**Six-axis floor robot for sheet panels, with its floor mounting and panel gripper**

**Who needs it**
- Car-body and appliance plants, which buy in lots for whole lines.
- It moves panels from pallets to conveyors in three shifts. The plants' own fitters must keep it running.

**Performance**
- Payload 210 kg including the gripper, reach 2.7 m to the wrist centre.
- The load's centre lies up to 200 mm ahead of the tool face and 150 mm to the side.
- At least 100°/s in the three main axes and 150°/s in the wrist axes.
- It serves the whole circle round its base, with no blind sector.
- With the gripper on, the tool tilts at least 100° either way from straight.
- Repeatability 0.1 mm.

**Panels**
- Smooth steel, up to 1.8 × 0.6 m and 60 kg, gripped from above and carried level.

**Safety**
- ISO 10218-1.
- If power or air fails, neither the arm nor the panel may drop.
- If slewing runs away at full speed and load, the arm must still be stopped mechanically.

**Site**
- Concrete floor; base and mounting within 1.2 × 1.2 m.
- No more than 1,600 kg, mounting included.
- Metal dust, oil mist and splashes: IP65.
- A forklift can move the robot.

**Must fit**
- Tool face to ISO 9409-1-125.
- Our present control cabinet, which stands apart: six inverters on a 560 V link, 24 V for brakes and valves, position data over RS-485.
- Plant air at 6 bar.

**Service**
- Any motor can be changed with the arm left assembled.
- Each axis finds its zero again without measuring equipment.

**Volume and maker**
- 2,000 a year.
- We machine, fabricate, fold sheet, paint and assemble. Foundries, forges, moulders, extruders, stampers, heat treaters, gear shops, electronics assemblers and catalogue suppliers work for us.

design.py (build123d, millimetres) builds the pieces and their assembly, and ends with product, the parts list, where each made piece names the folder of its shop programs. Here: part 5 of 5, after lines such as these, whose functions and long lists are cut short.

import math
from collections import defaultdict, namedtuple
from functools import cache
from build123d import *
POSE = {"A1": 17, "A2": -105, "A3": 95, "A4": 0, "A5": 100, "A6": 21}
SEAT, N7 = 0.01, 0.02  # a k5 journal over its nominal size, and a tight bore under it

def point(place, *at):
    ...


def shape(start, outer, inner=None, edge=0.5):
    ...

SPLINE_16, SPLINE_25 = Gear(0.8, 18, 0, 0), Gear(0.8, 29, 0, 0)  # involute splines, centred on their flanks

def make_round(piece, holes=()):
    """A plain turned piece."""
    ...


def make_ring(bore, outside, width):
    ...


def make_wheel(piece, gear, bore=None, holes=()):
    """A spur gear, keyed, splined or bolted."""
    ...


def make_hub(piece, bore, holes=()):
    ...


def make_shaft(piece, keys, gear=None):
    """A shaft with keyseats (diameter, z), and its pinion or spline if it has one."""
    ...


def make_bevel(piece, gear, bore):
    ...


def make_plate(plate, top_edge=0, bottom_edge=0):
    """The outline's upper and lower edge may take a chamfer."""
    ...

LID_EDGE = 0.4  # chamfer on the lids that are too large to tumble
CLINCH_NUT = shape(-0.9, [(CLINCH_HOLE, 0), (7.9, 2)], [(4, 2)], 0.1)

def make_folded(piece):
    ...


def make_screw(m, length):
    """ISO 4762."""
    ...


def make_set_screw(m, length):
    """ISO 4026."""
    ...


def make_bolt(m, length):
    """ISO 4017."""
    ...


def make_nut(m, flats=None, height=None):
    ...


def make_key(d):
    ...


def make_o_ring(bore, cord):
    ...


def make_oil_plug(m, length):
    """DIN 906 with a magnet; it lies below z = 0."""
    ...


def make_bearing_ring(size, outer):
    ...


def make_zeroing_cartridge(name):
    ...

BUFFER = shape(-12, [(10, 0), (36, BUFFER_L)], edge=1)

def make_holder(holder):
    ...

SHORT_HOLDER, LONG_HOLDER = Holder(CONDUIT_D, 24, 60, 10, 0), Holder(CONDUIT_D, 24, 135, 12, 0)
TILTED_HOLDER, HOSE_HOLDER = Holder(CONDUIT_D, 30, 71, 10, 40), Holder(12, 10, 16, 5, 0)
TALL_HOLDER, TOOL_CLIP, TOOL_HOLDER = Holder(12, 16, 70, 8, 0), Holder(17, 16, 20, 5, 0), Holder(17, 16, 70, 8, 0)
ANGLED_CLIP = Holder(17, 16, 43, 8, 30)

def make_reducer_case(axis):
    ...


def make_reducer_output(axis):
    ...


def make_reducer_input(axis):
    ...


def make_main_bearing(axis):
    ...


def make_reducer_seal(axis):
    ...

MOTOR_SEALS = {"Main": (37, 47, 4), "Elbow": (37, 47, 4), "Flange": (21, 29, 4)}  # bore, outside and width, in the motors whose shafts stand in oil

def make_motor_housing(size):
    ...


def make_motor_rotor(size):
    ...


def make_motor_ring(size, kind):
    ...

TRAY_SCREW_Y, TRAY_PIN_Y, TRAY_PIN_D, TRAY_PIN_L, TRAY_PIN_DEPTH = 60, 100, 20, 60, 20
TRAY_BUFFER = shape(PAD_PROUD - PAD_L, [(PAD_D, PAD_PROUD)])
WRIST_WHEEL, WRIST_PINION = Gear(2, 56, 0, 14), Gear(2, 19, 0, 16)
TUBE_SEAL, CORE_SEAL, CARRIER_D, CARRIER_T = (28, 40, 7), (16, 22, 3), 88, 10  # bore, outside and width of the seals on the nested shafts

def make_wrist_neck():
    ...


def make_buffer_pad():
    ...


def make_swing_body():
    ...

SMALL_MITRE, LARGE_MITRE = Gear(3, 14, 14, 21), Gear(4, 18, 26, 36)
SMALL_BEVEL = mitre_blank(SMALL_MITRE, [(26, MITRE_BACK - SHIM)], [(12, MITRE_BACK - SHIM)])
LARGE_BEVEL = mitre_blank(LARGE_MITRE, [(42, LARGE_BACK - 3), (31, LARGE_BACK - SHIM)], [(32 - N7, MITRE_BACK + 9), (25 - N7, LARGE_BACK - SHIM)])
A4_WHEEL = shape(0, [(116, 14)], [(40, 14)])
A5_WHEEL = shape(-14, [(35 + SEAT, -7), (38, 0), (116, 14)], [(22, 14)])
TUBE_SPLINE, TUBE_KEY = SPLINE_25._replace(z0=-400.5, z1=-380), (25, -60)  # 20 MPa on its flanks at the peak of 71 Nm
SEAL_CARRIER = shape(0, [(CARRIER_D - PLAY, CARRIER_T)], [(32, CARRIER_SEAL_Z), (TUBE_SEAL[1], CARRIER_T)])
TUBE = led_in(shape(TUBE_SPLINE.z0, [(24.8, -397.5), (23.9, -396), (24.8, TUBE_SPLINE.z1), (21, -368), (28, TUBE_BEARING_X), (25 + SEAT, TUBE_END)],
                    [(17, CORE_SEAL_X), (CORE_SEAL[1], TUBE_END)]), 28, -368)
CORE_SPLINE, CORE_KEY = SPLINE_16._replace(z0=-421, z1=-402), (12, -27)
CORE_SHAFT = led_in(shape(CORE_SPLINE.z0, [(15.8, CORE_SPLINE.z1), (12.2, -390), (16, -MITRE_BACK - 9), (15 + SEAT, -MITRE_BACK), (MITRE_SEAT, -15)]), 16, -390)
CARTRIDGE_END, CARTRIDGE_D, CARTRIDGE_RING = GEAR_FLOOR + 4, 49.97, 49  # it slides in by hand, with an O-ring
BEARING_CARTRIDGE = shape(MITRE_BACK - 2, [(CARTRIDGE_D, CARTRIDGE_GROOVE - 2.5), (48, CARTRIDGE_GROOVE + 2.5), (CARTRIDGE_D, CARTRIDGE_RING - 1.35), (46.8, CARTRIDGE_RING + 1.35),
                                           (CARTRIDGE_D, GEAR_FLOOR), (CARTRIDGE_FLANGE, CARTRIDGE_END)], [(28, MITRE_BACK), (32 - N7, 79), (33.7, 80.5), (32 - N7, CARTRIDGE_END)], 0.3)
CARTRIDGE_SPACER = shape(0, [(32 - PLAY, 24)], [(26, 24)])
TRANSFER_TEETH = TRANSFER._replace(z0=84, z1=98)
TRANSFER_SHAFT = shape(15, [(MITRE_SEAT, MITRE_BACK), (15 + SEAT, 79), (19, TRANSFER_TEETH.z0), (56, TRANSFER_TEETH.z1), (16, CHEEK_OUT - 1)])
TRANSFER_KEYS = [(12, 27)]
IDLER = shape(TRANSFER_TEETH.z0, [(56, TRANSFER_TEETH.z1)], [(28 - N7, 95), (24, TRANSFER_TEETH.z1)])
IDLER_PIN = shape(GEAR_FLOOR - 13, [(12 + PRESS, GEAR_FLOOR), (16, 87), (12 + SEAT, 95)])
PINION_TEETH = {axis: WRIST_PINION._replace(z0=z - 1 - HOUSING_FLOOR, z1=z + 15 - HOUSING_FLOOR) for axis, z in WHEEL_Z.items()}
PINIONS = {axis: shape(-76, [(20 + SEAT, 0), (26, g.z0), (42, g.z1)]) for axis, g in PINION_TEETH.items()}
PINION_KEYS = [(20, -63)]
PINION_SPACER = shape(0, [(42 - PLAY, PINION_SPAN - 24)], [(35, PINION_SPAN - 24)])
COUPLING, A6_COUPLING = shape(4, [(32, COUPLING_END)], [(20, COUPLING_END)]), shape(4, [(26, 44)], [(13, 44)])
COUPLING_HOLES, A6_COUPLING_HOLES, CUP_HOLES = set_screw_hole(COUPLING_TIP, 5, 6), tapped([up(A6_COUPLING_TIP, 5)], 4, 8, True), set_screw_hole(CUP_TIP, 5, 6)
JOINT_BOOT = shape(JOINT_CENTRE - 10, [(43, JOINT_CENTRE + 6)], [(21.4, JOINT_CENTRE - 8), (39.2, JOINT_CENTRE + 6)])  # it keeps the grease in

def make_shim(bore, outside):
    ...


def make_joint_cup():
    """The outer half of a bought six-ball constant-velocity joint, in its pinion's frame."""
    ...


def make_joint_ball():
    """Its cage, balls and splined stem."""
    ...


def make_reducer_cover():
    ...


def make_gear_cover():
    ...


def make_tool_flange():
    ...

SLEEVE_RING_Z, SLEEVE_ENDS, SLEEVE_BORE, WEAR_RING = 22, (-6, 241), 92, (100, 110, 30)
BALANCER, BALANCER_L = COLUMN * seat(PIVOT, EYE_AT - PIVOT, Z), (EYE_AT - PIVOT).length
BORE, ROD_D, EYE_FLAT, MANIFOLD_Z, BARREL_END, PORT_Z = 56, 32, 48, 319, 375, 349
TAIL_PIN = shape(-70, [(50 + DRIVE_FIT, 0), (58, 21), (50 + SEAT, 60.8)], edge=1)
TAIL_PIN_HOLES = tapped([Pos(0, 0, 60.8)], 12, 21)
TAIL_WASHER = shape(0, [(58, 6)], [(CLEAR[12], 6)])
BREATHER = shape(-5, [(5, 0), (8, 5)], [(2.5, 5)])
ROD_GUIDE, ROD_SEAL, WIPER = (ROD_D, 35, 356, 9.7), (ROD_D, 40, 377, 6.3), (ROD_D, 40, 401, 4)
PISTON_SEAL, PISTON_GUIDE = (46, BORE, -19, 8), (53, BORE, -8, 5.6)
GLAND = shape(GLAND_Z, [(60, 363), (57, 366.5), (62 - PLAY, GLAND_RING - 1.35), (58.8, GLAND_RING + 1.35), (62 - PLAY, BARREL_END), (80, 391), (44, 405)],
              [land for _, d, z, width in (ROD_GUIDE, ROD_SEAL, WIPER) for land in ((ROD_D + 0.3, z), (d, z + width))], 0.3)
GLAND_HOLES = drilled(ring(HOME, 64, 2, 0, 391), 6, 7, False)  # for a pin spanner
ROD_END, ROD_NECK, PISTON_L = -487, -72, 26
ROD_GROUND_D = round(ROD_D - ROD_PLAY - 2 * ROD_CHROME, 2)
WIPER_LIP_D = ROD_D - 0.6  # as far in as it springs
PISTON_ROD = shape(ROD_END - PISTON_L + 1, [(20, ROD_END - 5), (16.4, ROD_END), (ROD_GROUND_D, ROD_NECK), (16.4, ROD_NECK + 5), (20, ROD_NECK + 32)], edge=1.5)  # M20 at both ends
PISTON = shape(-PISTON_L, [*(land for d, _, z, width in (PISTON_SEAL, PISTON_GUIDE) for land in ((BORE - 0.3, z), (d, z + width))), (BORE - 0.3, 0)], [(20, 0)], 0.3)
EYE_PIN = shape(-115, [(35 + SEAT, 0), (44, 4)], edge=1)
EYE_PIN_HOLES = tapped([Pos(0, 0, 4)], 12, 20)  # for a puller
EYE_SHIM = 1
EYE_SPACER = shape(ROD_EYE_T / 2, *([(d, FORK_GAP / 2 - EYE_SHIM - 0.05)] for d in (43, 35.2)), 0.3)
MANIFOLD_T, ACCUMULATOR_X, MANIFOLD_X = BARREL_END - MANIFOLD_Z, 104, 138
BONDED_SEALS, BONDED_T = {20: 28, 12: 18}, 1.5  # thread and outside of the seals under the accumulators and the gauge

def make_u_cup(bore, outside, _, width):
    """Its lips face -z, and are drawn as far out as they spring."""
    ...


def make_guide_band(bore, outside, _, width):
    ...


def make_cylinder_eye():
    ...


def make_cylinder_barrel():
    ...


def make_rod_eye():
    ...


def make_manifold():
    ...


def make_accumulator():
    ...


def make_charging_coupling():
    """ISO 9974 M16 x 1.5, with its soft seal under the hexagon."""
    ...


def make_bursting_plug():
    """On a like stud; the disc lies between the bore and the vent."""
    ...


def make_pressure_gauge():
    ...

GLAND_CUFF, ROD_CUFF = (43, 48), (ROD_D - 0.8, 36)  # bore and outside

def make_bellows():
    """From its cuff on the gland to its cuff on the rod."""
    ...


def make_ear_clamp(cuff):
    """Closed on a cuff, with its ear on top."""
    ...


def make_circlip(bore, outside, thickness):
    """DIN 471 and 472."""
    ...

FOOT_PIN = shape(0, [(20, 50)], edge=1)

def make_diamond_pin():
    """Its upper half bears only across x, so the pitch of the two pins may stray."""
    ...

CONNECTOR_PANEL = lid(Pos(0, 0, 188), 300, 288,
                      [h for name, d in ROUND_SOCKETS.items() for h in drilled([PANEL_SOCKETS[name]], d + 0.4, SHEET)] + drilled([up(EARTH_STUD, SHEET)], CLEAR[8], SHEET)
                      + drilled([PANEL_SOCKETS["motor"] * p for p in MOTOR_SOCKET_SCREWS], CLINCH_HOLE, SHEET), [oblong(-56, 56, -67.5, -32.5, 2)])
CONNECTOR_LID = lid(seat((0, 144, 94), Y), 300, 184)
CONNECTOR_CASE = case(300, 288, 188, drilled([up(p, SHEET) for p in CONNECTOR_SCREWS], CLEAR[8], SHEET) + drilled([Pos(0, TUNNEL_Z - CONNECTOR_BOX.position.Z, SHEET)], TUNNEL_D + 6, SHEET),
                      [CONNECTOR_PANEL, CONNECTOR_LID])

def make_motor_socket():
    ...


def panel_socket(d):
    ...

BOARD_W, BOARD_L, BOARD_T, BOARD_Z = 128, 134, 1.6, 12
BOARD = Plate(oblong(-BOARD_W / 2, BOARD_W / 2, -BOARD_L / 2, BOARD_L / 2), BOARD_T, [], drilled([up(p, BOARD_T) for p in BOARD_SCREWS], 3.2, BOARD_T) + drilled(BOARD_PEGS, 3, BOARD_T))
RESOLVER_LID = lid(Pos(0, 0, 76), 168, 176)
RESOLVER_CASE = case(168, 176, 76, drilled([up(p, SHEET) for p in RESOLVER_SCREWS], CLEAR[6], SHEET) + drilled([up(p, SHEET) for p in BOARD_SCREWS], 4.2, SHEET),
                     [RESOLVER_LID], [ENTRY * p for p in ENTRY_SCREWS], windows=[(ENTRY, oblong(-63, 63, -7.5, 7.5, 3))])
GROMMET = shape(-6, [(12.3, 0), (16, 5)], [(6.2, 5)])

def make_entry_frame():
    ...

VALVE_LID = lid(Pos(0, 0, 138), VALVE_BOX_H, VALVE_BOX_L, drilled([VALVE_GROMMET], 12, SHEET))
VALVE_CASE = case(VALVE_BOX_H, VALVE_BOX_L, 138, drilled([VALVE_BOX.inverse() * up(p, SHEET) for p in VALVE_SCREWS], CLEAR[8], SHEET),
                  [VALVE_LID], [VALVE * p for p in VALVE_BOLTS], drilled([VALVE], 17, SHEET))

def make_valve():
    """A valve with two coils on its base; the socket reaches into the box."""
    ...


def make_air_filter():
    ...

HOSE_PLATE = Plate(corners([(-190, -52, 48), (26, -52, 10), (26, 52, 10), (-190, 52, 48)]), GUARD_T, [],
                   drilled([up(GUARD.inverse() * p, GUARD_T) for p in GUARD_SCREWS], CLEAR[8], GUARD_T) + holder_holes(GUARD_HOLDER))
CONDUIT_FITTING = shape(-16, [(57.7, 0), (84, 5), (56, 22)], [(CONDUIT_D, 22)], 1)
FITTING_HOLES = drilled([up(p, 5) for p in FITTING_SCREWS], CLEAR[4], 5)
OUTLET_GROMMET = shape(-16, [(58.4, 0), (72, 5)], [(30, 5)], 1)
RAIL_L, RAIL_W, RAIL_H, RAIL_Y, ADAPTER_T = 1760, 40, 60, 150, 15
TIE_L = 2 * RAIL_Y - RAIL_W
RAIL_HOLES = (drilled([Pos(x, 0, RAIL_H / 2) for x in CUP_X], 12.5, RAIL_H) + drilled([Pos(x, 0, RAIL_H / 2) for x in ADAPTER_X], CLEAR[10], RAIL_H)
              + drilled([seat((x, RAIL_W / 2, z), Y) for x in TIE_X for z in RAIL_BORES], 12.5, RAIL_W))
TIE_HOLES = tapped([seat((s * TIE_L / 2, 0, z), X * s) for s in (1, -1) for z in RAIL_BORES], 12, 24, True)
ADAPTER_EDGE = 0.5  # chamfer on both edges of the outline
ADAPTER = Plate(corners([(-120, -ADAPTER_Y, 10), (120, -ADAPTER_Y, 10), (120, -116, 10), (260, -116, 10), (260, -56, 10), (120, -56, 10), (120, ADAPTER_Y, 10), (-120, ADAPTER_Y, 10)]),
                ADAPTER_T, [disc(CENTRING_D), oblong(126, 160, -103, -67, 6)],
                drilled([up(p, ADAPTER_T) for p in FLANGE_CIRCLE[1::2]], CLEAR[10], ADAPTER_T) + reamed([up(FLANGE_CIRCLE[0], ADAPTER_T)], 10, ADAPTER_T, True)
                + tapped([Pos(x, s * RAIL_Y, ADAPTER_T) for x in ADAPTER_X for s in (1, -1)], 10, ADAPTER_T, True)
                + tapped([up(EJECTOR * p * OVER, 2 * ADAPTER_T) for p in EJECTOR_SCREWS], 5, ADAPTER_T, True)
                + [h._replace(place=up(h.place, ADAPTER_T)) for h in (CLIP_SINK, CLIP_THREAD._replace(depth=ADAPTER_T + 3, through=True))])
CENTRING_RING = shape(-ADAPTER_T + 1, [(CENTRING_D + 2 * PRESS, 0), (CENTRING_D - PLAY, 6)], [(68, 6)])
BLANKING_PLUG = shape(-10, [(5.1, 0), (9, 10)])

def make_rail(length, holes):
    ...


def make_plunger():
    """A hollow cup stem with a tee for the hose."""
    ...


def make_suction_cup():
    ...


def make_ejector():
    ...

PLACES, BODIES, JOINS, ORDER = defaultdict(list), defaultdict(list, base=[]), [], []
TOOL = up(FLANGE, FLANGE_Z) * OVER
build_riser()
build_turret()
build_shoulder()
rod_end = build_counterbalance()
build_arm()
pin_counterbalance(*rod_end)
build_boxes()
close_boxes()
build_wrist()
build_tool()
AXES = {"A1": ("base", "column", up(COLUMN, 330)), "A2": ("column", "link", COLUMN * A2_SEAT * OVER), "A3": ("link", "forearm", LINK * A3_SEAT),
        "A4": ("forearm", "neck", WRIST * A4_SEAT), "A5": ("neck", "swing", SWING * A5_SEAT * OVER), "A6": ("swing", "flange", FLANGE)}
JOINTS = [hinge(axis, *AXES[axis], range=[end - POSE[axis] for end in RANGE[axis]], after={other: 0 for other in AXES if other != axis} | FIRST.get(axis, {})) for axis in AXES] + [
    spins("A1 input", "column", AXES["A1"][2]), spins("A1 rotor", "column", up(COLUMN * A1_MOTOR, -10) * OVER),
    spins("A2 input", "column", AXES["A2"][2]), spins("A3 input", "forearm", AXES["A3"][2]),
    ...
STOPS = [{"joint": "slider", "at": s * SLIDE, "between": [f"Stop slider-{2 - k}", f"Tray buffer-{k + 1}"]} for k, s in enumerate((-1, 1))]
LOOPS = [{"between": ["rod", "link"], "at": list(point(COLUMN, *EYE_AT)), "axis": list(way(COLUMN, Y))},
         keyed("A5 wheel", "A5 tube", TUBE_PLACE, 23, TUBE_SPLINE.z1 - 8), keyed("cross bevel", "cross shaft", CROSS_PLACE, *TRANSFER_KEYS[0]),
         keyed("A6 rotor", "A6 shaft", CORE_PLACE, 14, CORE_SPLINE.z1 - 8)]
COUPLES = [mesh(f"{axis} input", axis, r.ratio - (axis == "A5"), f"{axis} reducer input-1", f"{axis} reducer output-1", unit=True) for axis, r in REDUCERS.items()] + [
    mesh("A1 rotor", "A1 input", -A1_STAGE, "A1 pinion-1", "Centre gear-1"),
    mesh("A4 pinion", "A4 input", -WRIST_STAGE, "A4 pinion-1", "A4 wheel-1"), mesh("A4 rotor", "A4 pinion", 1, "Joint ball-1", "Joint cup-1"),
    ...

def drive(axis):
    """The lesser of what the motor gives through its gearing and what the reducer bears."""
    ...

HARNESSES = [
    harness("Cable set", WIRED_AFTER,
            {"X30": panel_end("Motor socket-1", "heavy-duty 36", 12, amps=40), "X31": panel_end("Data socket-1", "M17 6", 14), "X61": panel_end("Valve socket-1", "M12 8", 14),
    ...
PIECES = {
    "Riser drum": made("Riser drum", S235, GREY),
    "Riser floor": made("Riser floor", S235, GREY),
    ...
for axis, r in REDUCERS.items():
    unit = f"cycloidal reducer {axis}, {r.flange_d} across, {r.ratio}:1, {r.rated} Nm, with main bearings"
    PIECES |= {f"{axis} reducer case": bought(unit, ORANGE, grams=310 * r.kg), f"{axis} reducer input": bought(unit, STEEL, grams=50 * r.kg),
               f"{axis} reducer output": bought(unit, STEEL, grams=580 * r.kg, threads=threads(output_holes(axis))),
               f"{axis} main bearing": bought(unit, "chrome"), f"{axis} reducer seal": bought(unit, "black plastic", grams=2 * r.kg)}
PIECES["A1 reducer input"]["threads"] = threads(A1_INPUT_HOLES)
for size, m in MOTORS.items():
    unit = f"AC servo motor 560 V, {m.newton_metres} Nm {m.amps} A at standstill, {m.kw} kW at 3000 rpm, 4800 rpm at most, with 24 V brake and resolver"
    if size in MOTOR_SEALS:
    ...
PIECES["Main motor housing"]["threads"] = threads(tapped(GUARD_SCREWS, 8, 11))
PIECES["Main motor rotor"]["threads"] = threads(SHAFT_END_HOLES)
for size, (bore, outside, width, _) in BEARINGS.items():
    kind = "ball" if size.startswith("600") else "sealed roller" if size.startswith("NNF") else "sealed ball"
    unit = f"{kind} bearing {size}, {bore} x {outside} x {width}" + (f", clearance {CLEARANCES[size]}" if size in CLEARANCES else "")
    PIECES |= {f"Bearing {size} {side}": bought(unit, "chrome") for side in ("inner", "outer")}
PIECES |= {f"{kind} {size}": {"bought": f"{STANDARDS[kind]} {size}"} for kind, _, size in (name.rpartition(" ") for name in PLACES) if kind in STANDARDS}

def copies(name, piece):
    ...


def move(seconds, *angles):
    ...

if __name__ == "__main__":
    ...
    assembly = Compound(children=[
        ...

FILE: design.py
        *copies("A5 pinion", make_shaft(PINIONS["A5"], PINION_KEYS, PINION_TEETH["A5"])),  # A5 pinion
        *copies("Pinion spacer", make_round(PINION_SPACER)),  # Pinion spacer
        *copies("A4 wheel", make_wheel(A4_WHEEL, WRIST_WHEEL, 40)),  # A4 wheel
        *copies("A5 wheel", make_wheel(A5_WHEEL, WRIST_WHEEL, SPLINE_25)),  # A5 wheel
        *copies("A5 tube", make_shaft(TUBE, [TUBE_KEY], TUBE_SPLINE)),  # A5 tube
        *copies("A6 shaft", make_shaft(CORE_SHAFT, [CORE_KEY], CORE_SPLINE)),  # A6 shaft
        *copies("A6 coupling", make_hub(A6_COUPLING, SPLINE_16, A6_COUPLING_HOLES)),  # A6 coupling
        *copies("Wrist neck", make_wrist_neck()),  # Wrist neck
        *copies("Seal carrier", make_round(SEAL_CARRIER)),  # Seal carrier
        *copies("Large bevel gear", make_bevel(LARGE_BEVEL, LARGE_MITRE, 25)),  # Large bevel gear
        *copies("Small bevel gear", make_bevel(SMALL_BEVEL, SMALL_MITRE, 12)),  # Small bevel gear
        *copies("Bearing cartridge", make_round(BEARING_CARTRIDGE)),  # Bearing cartridge
        *copies("Cartridge spacer", make_round(CARTRIDGE_SPACER)),  # Cartridge spacer
        *copies("Transfer shaft", make_shaft(TRANSFER_SHAFT, TRANSFER_KEYS, TRANSFER_TEETH)),  # Transfer shaft
        *copies("Idler gear", make_wheel(IDLER, TRANSFER_TEETH)),  # Idler gear
        *copies("Idler pin", make_round(IDLER_PIN)),  # Idler pin
        *copies("Swing body", make_swing_body()),  # Swing body
        *copies("Gear cover", make_gear_cover()),  # Gear cover
        *copies("Reducer cover", make_reducer_cover()),  # Reducer cover
        *copies("Tool flange", make_tool_flange()),  # Tool flange
        *copies("Tail pin", make_round(TAIL_PIN, TAIL_PIN_HOLES)),  # Tail pin
        *copies("Tail washer", make_round(TAIL_WASHER)),  # Tail washer
        *copies("Cylinder eye", make_cylinder_eye()),  # Cylinder eye
        *copies("Cylinder barrel", make_cylinder_barrel()),  # Cylinder barrel
        *copies("Manifold", make_manifold()),  # Manifold
        *copies("Rod gland", make_round(GLAND, GLAND_HOLES)),  # Rod gland
        *copies("Piston", make_round(PISTON)),  # Piston
        *copies("Piston rod", make_round(PISTON_ROD)),  # Piston rod
        *copies("Rod eye", make_rod_eye()),  # Rod eye
        *copies("Eye pin", make_round(EYE_PIN, EYE_PIN_HOLES)),  # Eye pin
        *copies("Eye spacer", make_round(EYE_SPACER)),  # Eye spacer
        *copies("Connector box", make_folded(CONNECTOR_CASE.shell)),  # Connector box
        *copies("Connector box hood", make_folded(CONNECTOR_CASE.hood)),  # Connector box hood
        *copies("Resolver box", make_folded(RESOLVER_CASE.shell)),  # Resolver box
        *copies("Resolver box hood", make_folded(RESOLVER_CASE.hood)),  # Resolver box hood
        *copies("Valve box", make_folded(VALVE_CASE.shell)),  # Valve box
        *copies("Valve box hood", make_folded(VALVE_CASE.hood)),  # Valve box hood

        *copies("Connector panel", make_plate(CONNECTOR_PANEL.plate, LID_EDGE, LID_EDGE)),  # Connector panel
        *copies("Connector panel gasket", make_plate(CONNECTOR_PANEL.gasket)),  # Connector panel gasket
        *copies("Connector box lid", make_plate(CONNECTOR_LID.plate, LID_EDGE, LID_EDGE)),  # Connector box lid
        *copies("Connector box lid gasket", make_plate(CONNECTOR_LID.gasket)),  # Connector box lid gasket
        *copies("Resolver box lid", make_plate(RESOLVER_LID.plate)),  # Resolver box lid
        *copies("Resolver box lid gasket", make_plate(RESOLVER_LID.gasket)),  # Resolver box lid gasket
        *copies("Valve box lid", make_plate(VALVE_LID.plate, LID_EDGE, LID_EDGE)),  # Valve box lid
        *copies("Valve box lid gasket", make_plate(VALVE_LID.gasket)),  # Valve box lid gasket
        *copies("Resolver board", make_plate(BOARD)),  # Resolver board
        *copies("Hose plate", make_plate(HOSE_PLATE)),  # Hose plate
        *copies("Adapter plate", make_plate(ADAPTER, ADAPTER_EDGE, ADAPTER_EDGE)),  # Adapter plate
        *copies("Centring ring", make_round(CENTRING_RING)),  # Centring ring
        *copies("Frame rail", make_rail(RAIL_L, RAIL_HOLES)),  # Frame rail
        *copies("Frame tie", make_rail(TIE_L, TIE_HOLES)),  # Frame tie
        *copies("Sleeve seal", make_ring(WEAR_RING[1], 130, 12)),  # Sleeve seal
        *copies("Wear ring", make_ring(*WEAR_RING)),  # Wear ring
        *copies("Tube seal", make_ring(*TUBE_SEAL)),  # Tube seal
        *copies("A6 shaft seal", make_ring(*CORE_SEAL)),  # A6 shaft seal
        *copies("Bonded seal M20", make_ring(20, BONDED_SEALS[20], BONDED_T)),  # Bonded seal M20
        *copies("Bonded seal M12", make_ring(12, BONDED_SEALS[12], BONDED_T)),  # Bonded seal M12
        *copies("Pinion seal", make_ring(20 + SEAT, 35, 7)),  # Pinion seal
        *copies("Cartridge seal", make_ring(15 + SEAT, 26, 7)),  # Cartridge seal
        *copies("Swing seal", make_ring(CARTRIDGE_D, 65, 8)),  # Swing seal
        *copies("Piston seal", make_u_cup(*PISTON_SEAL)),  # Piston seal
        *copies("Rod seal", make_u_cup(*ROD_SEAL)),  # Rod seal
        *copies("Rod wiper", make_ring(WIPER_LIP_D, WIPER[1], WIPER[3])),  # Rod wiper
        *copies("Piston guide band", make_guide_band(*PISTON_GUIDE)),  # Piston guide band
        *copies("Rod guide band", make_guide_band(*ROD_GUIDE)),  # Rod guide band
        *copies("Breather", make_round(BREATHER)),  # Breather
        *copies("Neck cap", make_round(shape(0, [(80, 10)], [(74, 8), (0, 10)]))),  # Neck cap
        *copies("Joint cup", make_joint_cup()),  # Joint cup
        *copies("Joint ball", make_joint_ball()),  # Joint ball
        *copies("Joint boot", make_round(JOINT_BOOT)),  # Joint boot
        *copies("Shim 12", make_shim(12, 18)),  # Shim 12
        *copies("Shim 25", make_shim(25, 31)),  # Shim 25
        *copies("Shim 35", make_ring(35.1, 45, EYE_SHIM)),  # Shim 35
        *copies("Tray dowel", make_round(shape(0, [(TRAY_PIN_D + SEAT, TRAY_PIN_L)], edge=0.6))),  # Tray dowel
        *copies("Key 4x4x12", make_key(12)),  # Key 4x4x12
        *copies("Key 6x6x14", make_key(25)),  # Key 6x6x14
        *copies("Key 6x6x20", make_key(20)),  # Key 6x6x20
        *copies("Circlip 25", make_circlip(23.9, 30, 1.2)),  # Circlip 25
        *copies("Circlip 32", make_circlip(28, 33.7, 1.2)),  # Circlip 32
        *copies("Circlip 80", make_circlip(70, 83.5, 2.5)),  # Circlip 80
        *copies("Oil plug", make_oil_plug(16, 10)),  # Oil plug
        *copies("Small oil plug", make_oil_plug(10, 8)),  # Small oil plug
        *copies("Stop buffer", make_round(BUFFER)),  # Stop buffer
        *copies("Tray buffer", make_round(TRAY_BUFFER)),  # Tray buffer
        *copies("Buffer pad", make_buffer_pad()),  # Buffer pad
        *copies("Bursting plug", make_bursting_plug()),  # Bursting plug
        *copies("Charging coupling", make_charging_coupling()),  # Charging coupling
        *copies("Blanking plug", make_round(BLANKING_PLUG)),  # Blanking plug
        *copies("Keeper washer", make_ring(8.4, 24, 2)),  # Keeper washer
        *copies("Clinch nut", make_round(CLINCH_NUT)),  # Clinch nut
        *copies("Zeroing cartridge", make_zeroing_cartridge("Zeroing cartridge")),  # Zeroing cartridge
        *copies("A1 zeroing cartridge", make_zeroing_cartridge("A1 zeroing cartridge")),  # A1 zeroing cartridge
        *copies("A2 zeroing cartridge", make_zeroing_cartridge("A2 zeroing cartridge")),  # A2 zeroing cartridge
        *copies("Accumulator", make_accumulator()),  # Accumulator
        *copies("Pressure gauge", make_pressure_gauge()),  # Pressure gauge
        *copies("Rod bellows", make_bellows()),  # Rod bellows
        *copies("Gland cuff clamp", make_ear_clamp(GLAND_CUFF)),  # Gland cuff clamp
        *copies("Rod cuff clamp", make_ear_clamp(ROD_CUFF)),  # Rod cuff clamp
        *copies("Conduit holder", make_holder(SHORT_HOLDER)),  # Conduit holder
        *copies("Long conduit holder", make_holder(LONG_HOLDER)),  # Long conduit holder
        *copies("Swivel conduit holder", make_holder(TILTED_HOLDER)),  # Swivel conduit holder
        *copies("Hose clip", make_holder(HOSE_HOLDER)),  # Hose clip
        *copies("Hose holder", make_holder(TALL_HOLDER)),  # Hose holder
        *copies("Tool lead clip", make_holder(TOOL_CLIP)),  # Tool lead clip
        *copies("Tool lead holder", make_holder(TOOL_HOLDER)),  # Tool lead holder
        *copies("Tool lead riser", make_holder(ANGLED_CLIP)),  # Tool lead riser
        *copies("Entry frame", make_entry_frame()),  # Entry frame
        *copies("Conduit fitting", make_round(CONDUIT_FITTING, FITTING_HOLES)),  # Conduit fitting
        *copies("Outlet grommet", make_round(OUTLET_GROMMET)),  # Outlet grommet
        *copies("Grommet", make_round(GROMMET)),  # Grommet
        *copies("Motor socket", make_motor_socket()),  # Motor socket
        *copies("Data socket", make_round(panel_socket(20))),  # Data socket
        *copies("Valve socket", make_round(panel_socket(16))),  # Valve socket
        *copies("Air socket", make_round(panel_socket(20))),  # Air socket
        *copies("Lock nut M16", make_nut(16, 20, 4)),  # Lock nut M16
        *copies("Lock nut M20", make_nut(20, 24, 4)),  # Lock nut M20
        *copies("Valve", make_valve()),  # Valve
        *copies("Air filter", make_air_filter()),  # Air filter
        *copies("Ejector", make_ejector()),  # Ejector
        *copies("Cup plunger", make_plunger()),  # Cup plunger
        *copies("Suction cup", make_suction_cup()),  # Suction cup
        *copies("Washer M6", make_ring(6.4, 12, 1.6)),  # Washer M6
        *copies("Washer M24", make_ring(25, 44, 4)),  # Washer M24
        *copies("Standoff", make_round(shape(0, [(4.2, BOARD_Z)], [(3, BOARD_Z)], 0.1))),  # Standoff
        *copies("Dowel 20x50", make_round(FOOT_PIN)),  # Dowel 20x50
        *copies("Diamond pin", make_diamond_pin()),  # Diamond pin
        *copies("A1 reducer case", make_reducer_case("A1")),  # A1 reducer case
        *copies("A1 reducer output", make_reducer_output("A1")),  # A1 reducer output
        *copies("A1 reducer input", make_reducer_input("A1")),  # A1 reducer input
        *copies("A1 reducer seal", make_reducer_seal("A1")),  # A1 reducer seal
        *copies("A1 main bearing", make_main_bearing("A1")),  # A1 main bearing
        *copies("O-ring 416.8x2", make_o_ring(416.8, 2)),  # O-ring 416.8x2
        *copies("O-ring 160x3", make_o_ring(160, 3)),  # O-ring 160x3
        *copies("Screw M8x35", make_screw(8, 35)),  # Screw M8x35
        *copies("Screw M12x100", make_screw(12, 100)),  # Screw M12x100
        *copies("Screw M16x55", make_screw(16, 55)),  # Screw M16x55
        *copies("O-ring 108.8x2", make_o_ring(108.8, 2)),  # O-ring 108.8x2
        *copies("Bolt M12x30", make_bolt(12, 30)),  # Bolt M12x30
        *copies("Screw M6x16", make_screw(6, 16)),  # Screw M6x16
        *copies("Bolt M24x70", make_bolt(24, 70)),  # Bolt M24x70
        *copies("Bolt M20x40", make_bolt(20, 40)),  # Bolt M20x40
        *copies("Main motor housing", make_motor_housing("Main")),  # Main motor housing
        *copies("Main motor rotor", make_motor_rotor("Main")),  # Main motor rotor
        *copies("Main motor stator", make_motor_ring("Main", "stator")),  # Main motor stator
        *copies("Main motor brake", make_motor_ring("Main", "brake")),  # Main motor brake
        *copies("Main motor resolver", make_motor_ring("Main", "resolver")),  # Main motor resolver
        *copies("Main motor bearing", make_motor_ring("Main", "bearing")),  # Main motor bearing
        *copies("Main motor seal", make_ring(*MOTOR_SEALS["Main"])),  # Main motor seal
        *copies("O-ring 177.6x1.5", make_o_ring(177.6, 1.5)),  # O-ring 177.6x1.5
        *copies("Screw M12x35", make_screw(12, 35)),  # Screw M12x35
        *copies("A2 reducer case", make_reducer_case("A2")),  # A2 reducer case
        *copies("A2 reducer output", make_reducer_output("A2")),  # A2 reducer output
        *copies("A2 reducer input", make_reducer_input("A2")),  # A2 reducer input
        *copies("A2 reducer seal", make_reducer_seal("A2")),  # A2 reducer seal
        *copies("A2 main bearing", make_main_bearing("A2")),  # A2 main bearing
        *copies("O-ring 336.8x2", make_o_ring(336.8, 2)),  # O-ring 336.8x2
        *copies("O-ring 90x3", make_o_ring(90, 3)),  # O-ring 90x3
        *copies("Screw M12x50", make_screw(12, 50)),  # Screw M12x50
        *copies("Bearing NNF 5010 outer", make_bearing_ring("NNF 5010", outer=True)),  # Bearing NNF 5010 outer
        *copies("Bearing NNF 5010 inner", make_bearing_ring("NNF 5010", outer=False)),  # Bearing NNF 5010 inner
        *copies("O-ring 64.8x2", make_o_ring(64.8, 2)),  # O-ring 64.8x2
        *copies("Bearing NNF 5007 outer", make_bearing_ring("NNF 5007", outer=True)),  # Bearing NNF 5007 outer
        *copies("Bearing NNF 5007 inner", make_bearing_ring("NNF 5007", outer=False)),  # Bearing NNF 5007 inner
        *copies("Screw M12x25", make_screw(12, 25)),  # Screw M12x25
        *copies("Screw M20x70", make_screw(20, 70)),  # Screw M20x70
        *copies("A3 reducer case", make_reducer_case("A3")),  # A3 reducer case
        *copies("A3 reducer output", make_reducer_output("A3")),  # A3 reducer output
        *copies("A3 reducer input", make_reducer_input("A3")),  # A3 reducer input
        *copies("A3 reducer seal", make_reducer_seal("A3")),  # A3 reducer seal
        *copies("A3 main bearing", make_main_bearing("A3")),  # A3 main bearing
        *copies("O-ring 278.8x2", make_o_ring(278.8, 2)),  # O-ring 278.8x2
        *copies("O-ring 190x3", make_o_ring(190, 3)),  # O-ring 190x3
        *copies("Screw M10x45", make_screw(10, 45)),  # Screw M10x45
        *copies("Screw M4x12", make_screw(4, 12)),  # Screw M4x12
        *copies("Elbow motor housing", make_motor_housing("Elbow")),  # Elbow motor housing
        *copies("Elbow motor rotor", make_motor_rotor("Elbow")),  # Elbow motor rotor
        *copies("Elbow motor stator", make_motor_ring("Elbow", "stator")),  # Elbow motor stator
        *copies("Elbow motor brake", make_motor_ring("Elbow", "brake")),  # Elbow motor brake
        *copies("Elbow motor resolver", make_motor_ring("Elbow", "resolver")),  # Elbow motor resolver
        *copies("Elbow motor bearing", make_motor_ring("Elbow", "bearing")),  # Elbow motor bearing
        *copies("Elbow motor seal", make_ring(*MOTOR_SEALS["Elbow"])),  # Elbow motor seal
        *copies("Screw M8x16", make_screw(8, 16)),  # Screw M8x16
        *copies("Screw M3x6", make_screw(3, 6)),  # Screw M3x6
        *copies("Screw M6x12", make_screw(6, 12)),  # Screw M6x12
        *copies("Screw M4x16", make_screw(4, 16)),  # Screw M4x16
        *copies("Screw M8x20", make_screw(8, 20)),  # Screw M8x20
        *copies("Screw M4x10", make_screw(4, 10)),  # Screw M4x10
        *copies("Bolt M8x25", make_bolt(8, 25)),  # Bolt M8x25
        *copies("Nut M8", make_nut(8)),  # Nut M8
        *copies("Bearing 6005 outer", make_bearing_ring("6005", outer=True)),  # Bearing 6005 outer
        *copies("Bearing 6005 inner", make_bearing_ring("6005", outer=False)),  # Bearing 6005 inner
        *copies("Bearing 6002 outer", make_bearing_ring("6002", outer=True)),  # Bearing 6002 outer
        *copies("Bearing 6002 inner", make_bearing_ring("6002", outer=False)),  # Bearing 6002 inner
        *copies("A4 reducer case", make_reducer_case("A4")),  # A4 reducer case
        *copies("A4 reducer output", make_reducer_output("A4")),  # A4 reducer output
        *copies("A4 reducer input", make_reducer_input("A4")),  # A4 reducer input
        *copies("A4 reducer seal", make_reducer_seal("A4")),  # A4 reducer seal
        *copies("A4 main bearing", make_main_bearing("A4")),  # A4 main bearing
        *copies("O-ring 192.8x2", make_o_ring(192.8, 2)),  # O-ring 192.8x2
        *copies("O-ring 105x3", make_o_ring(105, 3)),  # O-ring 105x3
        *copies("Screw M10x35", make_screw(10, 35)),  # Screw M10x35
        *copies("Bearing 6807 outer", make_bearing_ring("6807", outer=True)),  # Bearing 6807 outer
        *copies("Bearing 6807 inner", make_bearing_ring("6807", outer=False)),  # Bearing 6807 inner
        *copies("Bearing 6004 outer", make_bearing_ring("6004", outer=True)),  # Bearing 6004 outer
        *copies("Bearing 6004 inner", make_bearing_ring("6004", outer=False)),  # Bearing 6004 inner
        *copies("Set screw M5x6", make_set_screw(5, 6)),  # Set screw M5x6
        *copies("Flange motor housing", make_motor_housing("Flange")),  # Flange motor housing
        *copies("Flange motor rotor", make_motor_rotor("Flange")),  # Flange motor rotor
        *copies("Flange motor stator", make_motor_ring("Flange", "stator")),  # Flange motor stator
        *copies("Flange motor brake", make_motor_ring("Flange", "brake")),  # Flange motor brake
        *copies("Flange motor resolver", make_motor_ring("Flange", "resolver")),  # Flange motor resolver
        *copies("Flange motor bearing", make_motor_ring("Flange", "bearing")),  # Flange motor bearing
        *copies("Flange motor seal", make_ring(*MOTOR_SEALS["Flange"])),  # Flange motor seal
        *copies("O-ring 77.6x1.5", make_o_ring(77.6, 1.5)),  # O-ring 77.6x1.5
        *copies("Set screw M4x5", make_set_screw(4, 5)),  # Set screw M4x5
        *copies("Screw M6x20", make_screw(6, 20)),  # Screw M6x20
        *copies("Screw M10x180", make_screw(10, 180)),  # Screw M10x180
        *copies("A6 reducer case", make_reducer_case("A6")),  # A6 reducer case
        *copies("A6 reducer output", make_reducer_output("A6")),  # A6 reducer output
        *copies("A6 reducer input", make_reducer_input("A6")),  # A6 reducer input
        *copies("A6 reducer seal", make_reducer_seal("A6")),  # A6 reducer seal
        *copies("A6 main bearing", make_main_bearing("A6")),  # A6 main bearing
        *copies("O-ring 164.8x2", make_o_ring(164.8, 2)),  # O-ring 164.8x2
        *copies("O-ring 55x3", make_o_ring(55, 3)),  # O-ring 55x3
        *copies("Screw M10x25", make_screw(10, 25)),  # Screw M10x25
        *copies("Bearing 6910 outer", make_bearing_ring("6910", outer=True)),  # Bearing 6910 outer
        *copies("Bearing 6910 inner", make_bearing_ring("6910", outer=False)),  # Bearing 6910 inner
        *copies("A5 reducer case", make_reducer_case("A5")),  # A5 reducer case
        *copies("A5 reducer output", make_reducer_output("A5")),  # A5 reducer output
        *copies("A5 reducer input", make_reducer_input("A5")),  # A5 reducer input
        *copies("A5 reducer seal", make_reducer_seal("A5")),  # A5 reducer seal
        *copies("A5 main bearing", make_main_bearing("A5")),  # A5 main bearing
        *copies("O-ring 156x3", make_o_ring(156, 3)),  # O-ring 156x3
        *copies("Screw M10x120", make_screw(10, 120)),  # Screw M10x120
        *copies("Screw M10x90", make_screw(10, 90)),  # Screw M10x90
        *copies("Set screw M5x16", make_set_screw(5, 16)),  # Set screw M5x16
        *copies("Bearing 6001 outer", make_bearing_ring("6001", outer=True)),  # Bearing 6001 outer
        *copies("Bearing 6001 inner", make_bearing_ring("6001", outer=False)),  # Bearing 6001 inner
        *copies("Wrist motor housing", make_motor_housing("Wrist")),  # Wrist motor housing
        *copies("Wrist motor rotor", make_motor_rotor("Wrist")),  # Wrist motor rotor
        *copies("Wrist motor stator", make_motor_ring("Wrist", "stator")),  # Wrist motor stator
        *copies("Wrist motor brake", make_motor_ring("Wrist", "brake")),  # Wrist motor brake
        *copies("Wrist motor resolver", make_motor_ring("Wrist", "resolver")),  # Wrist motor resolver
        *copies("Wrist motor bearing", make_motor_ring("Wrist", "bearing")),  # Wrist motor bearing
        *copies("O-ring 107.6x1.5", make_o_ring(107.6, 1.5)),  # O-ring 107.6x1.5
        *copies("Dowel 10x24", make_round(shape(0, [(10, 24)], edge=1))),  # Dowel 10x24
        *copies("Screw M10x75", make_screw(10, 75)),  # Screw M10x75
        *copies("Screw M12x60", make_screw(12, 60)),  # Screw M12x60
        *copies("Nut M12", make_nut(12)),  # Nut M12
        *copies("Screw M5x40", make_screw(5, 40)),  # Screw M5x40
        *copies("Screw M10x30", make_screw(10, 30)),  # Screw M10x30
        *copies("O-ring 14x2", make_o_ring(14, 2)),  # O-ring 14x2
        *copies("Screw M12x120", make_screw(12, 120)),  # Screw M12x120
        *copies("Screw M16x50", make_screw(16, 50)),  # Screw M16x50
        *copies("O-ring 58.8x2", make_o_ring(58.8, 2)),  # O-ring 58.8x2
        *copies("Screw M16x65", make_screw(16, 65)),  # Screw M16x65
        *copies("Screw M5x10", make_screw(5, 10)),  # Screw M5x10
        *copies("O-ring 46.8x2", make_o_ring(46.8, 2)),  # O-ring 46.8x2
        *copies("Screw M5x25", make_screw(5, 25)),  # Screw M5x25
        *copies("Screw M5x16", make_screw(5, 16)),  # Screw M5x16
    ])

    product = {
        "name": "Six-axis industrial robot, 210 kg, 2.7 m, with suction frame",
        "yearly": 2000,
        "pieces": PIECES,
        "bodies": BODIES,
        "joins": JOINS,
        "joints": JOINTS,
        "loops": LOOPS,
        "couples": COUPLES,
        "stops": STOPS,
        "followers": [{"joint": "slider", "between": ["Stop slider-1", "Stop dog-1"], "pushed": True}],
        "drives": [drive(axis) for axis in AXES],
        "tools": [{"on": "Tool flange-1", "at": list(TOOL.position), "payload_kg": 210}],  # at the flange; the twelve cups lift 70 kg with a safety of three
        "slings": [["Rod bellows-1", "cylinder", "rod"]],  # it unfolds with the rod and never stops it
        "harnesses": HARNESSES,
        "order": ORDER,
        "tolerances": {"Piston rod": {"features": [{"at": [ROD_GROUND_D / 2, 0, (ROD_END + ROD_NECK) / 2], "size": "h6", "ra": 0.2}]},
                       "together": [["Base", "Stop tray"]]},
        "stands": False,
        "mounted": ["Riser floor-1"],
        "show": [move(1.8, 95, -62, 108, 0, 44, 95), move(1.2, 70, -95, 92, 35, 70, 95), move(2.8, -92, -70, 100, 0, 60, -2), move(2.0, *POSE.values())],
        # 1070 kg for the arm; riser, fork frames, valve box and suction frame are estimated at 170 kg, and the floor plate weighs 150.
        "spec": {"grams": 1390000, "mates": [["Tool flange-1", "PCD 125"]],
                 "flows": [{"of": "oil", "bar": 215, "bore": 7, "in": list(point(BALANCER, s * (BORE + ROD_D) / 4, 0, MANIFOLD_Z)),
                            "out": list(point(BALANCER, s * ACCUMULATOR_X, 0, MANIFOLD_Z))} for s in (1, -1)]},
    }
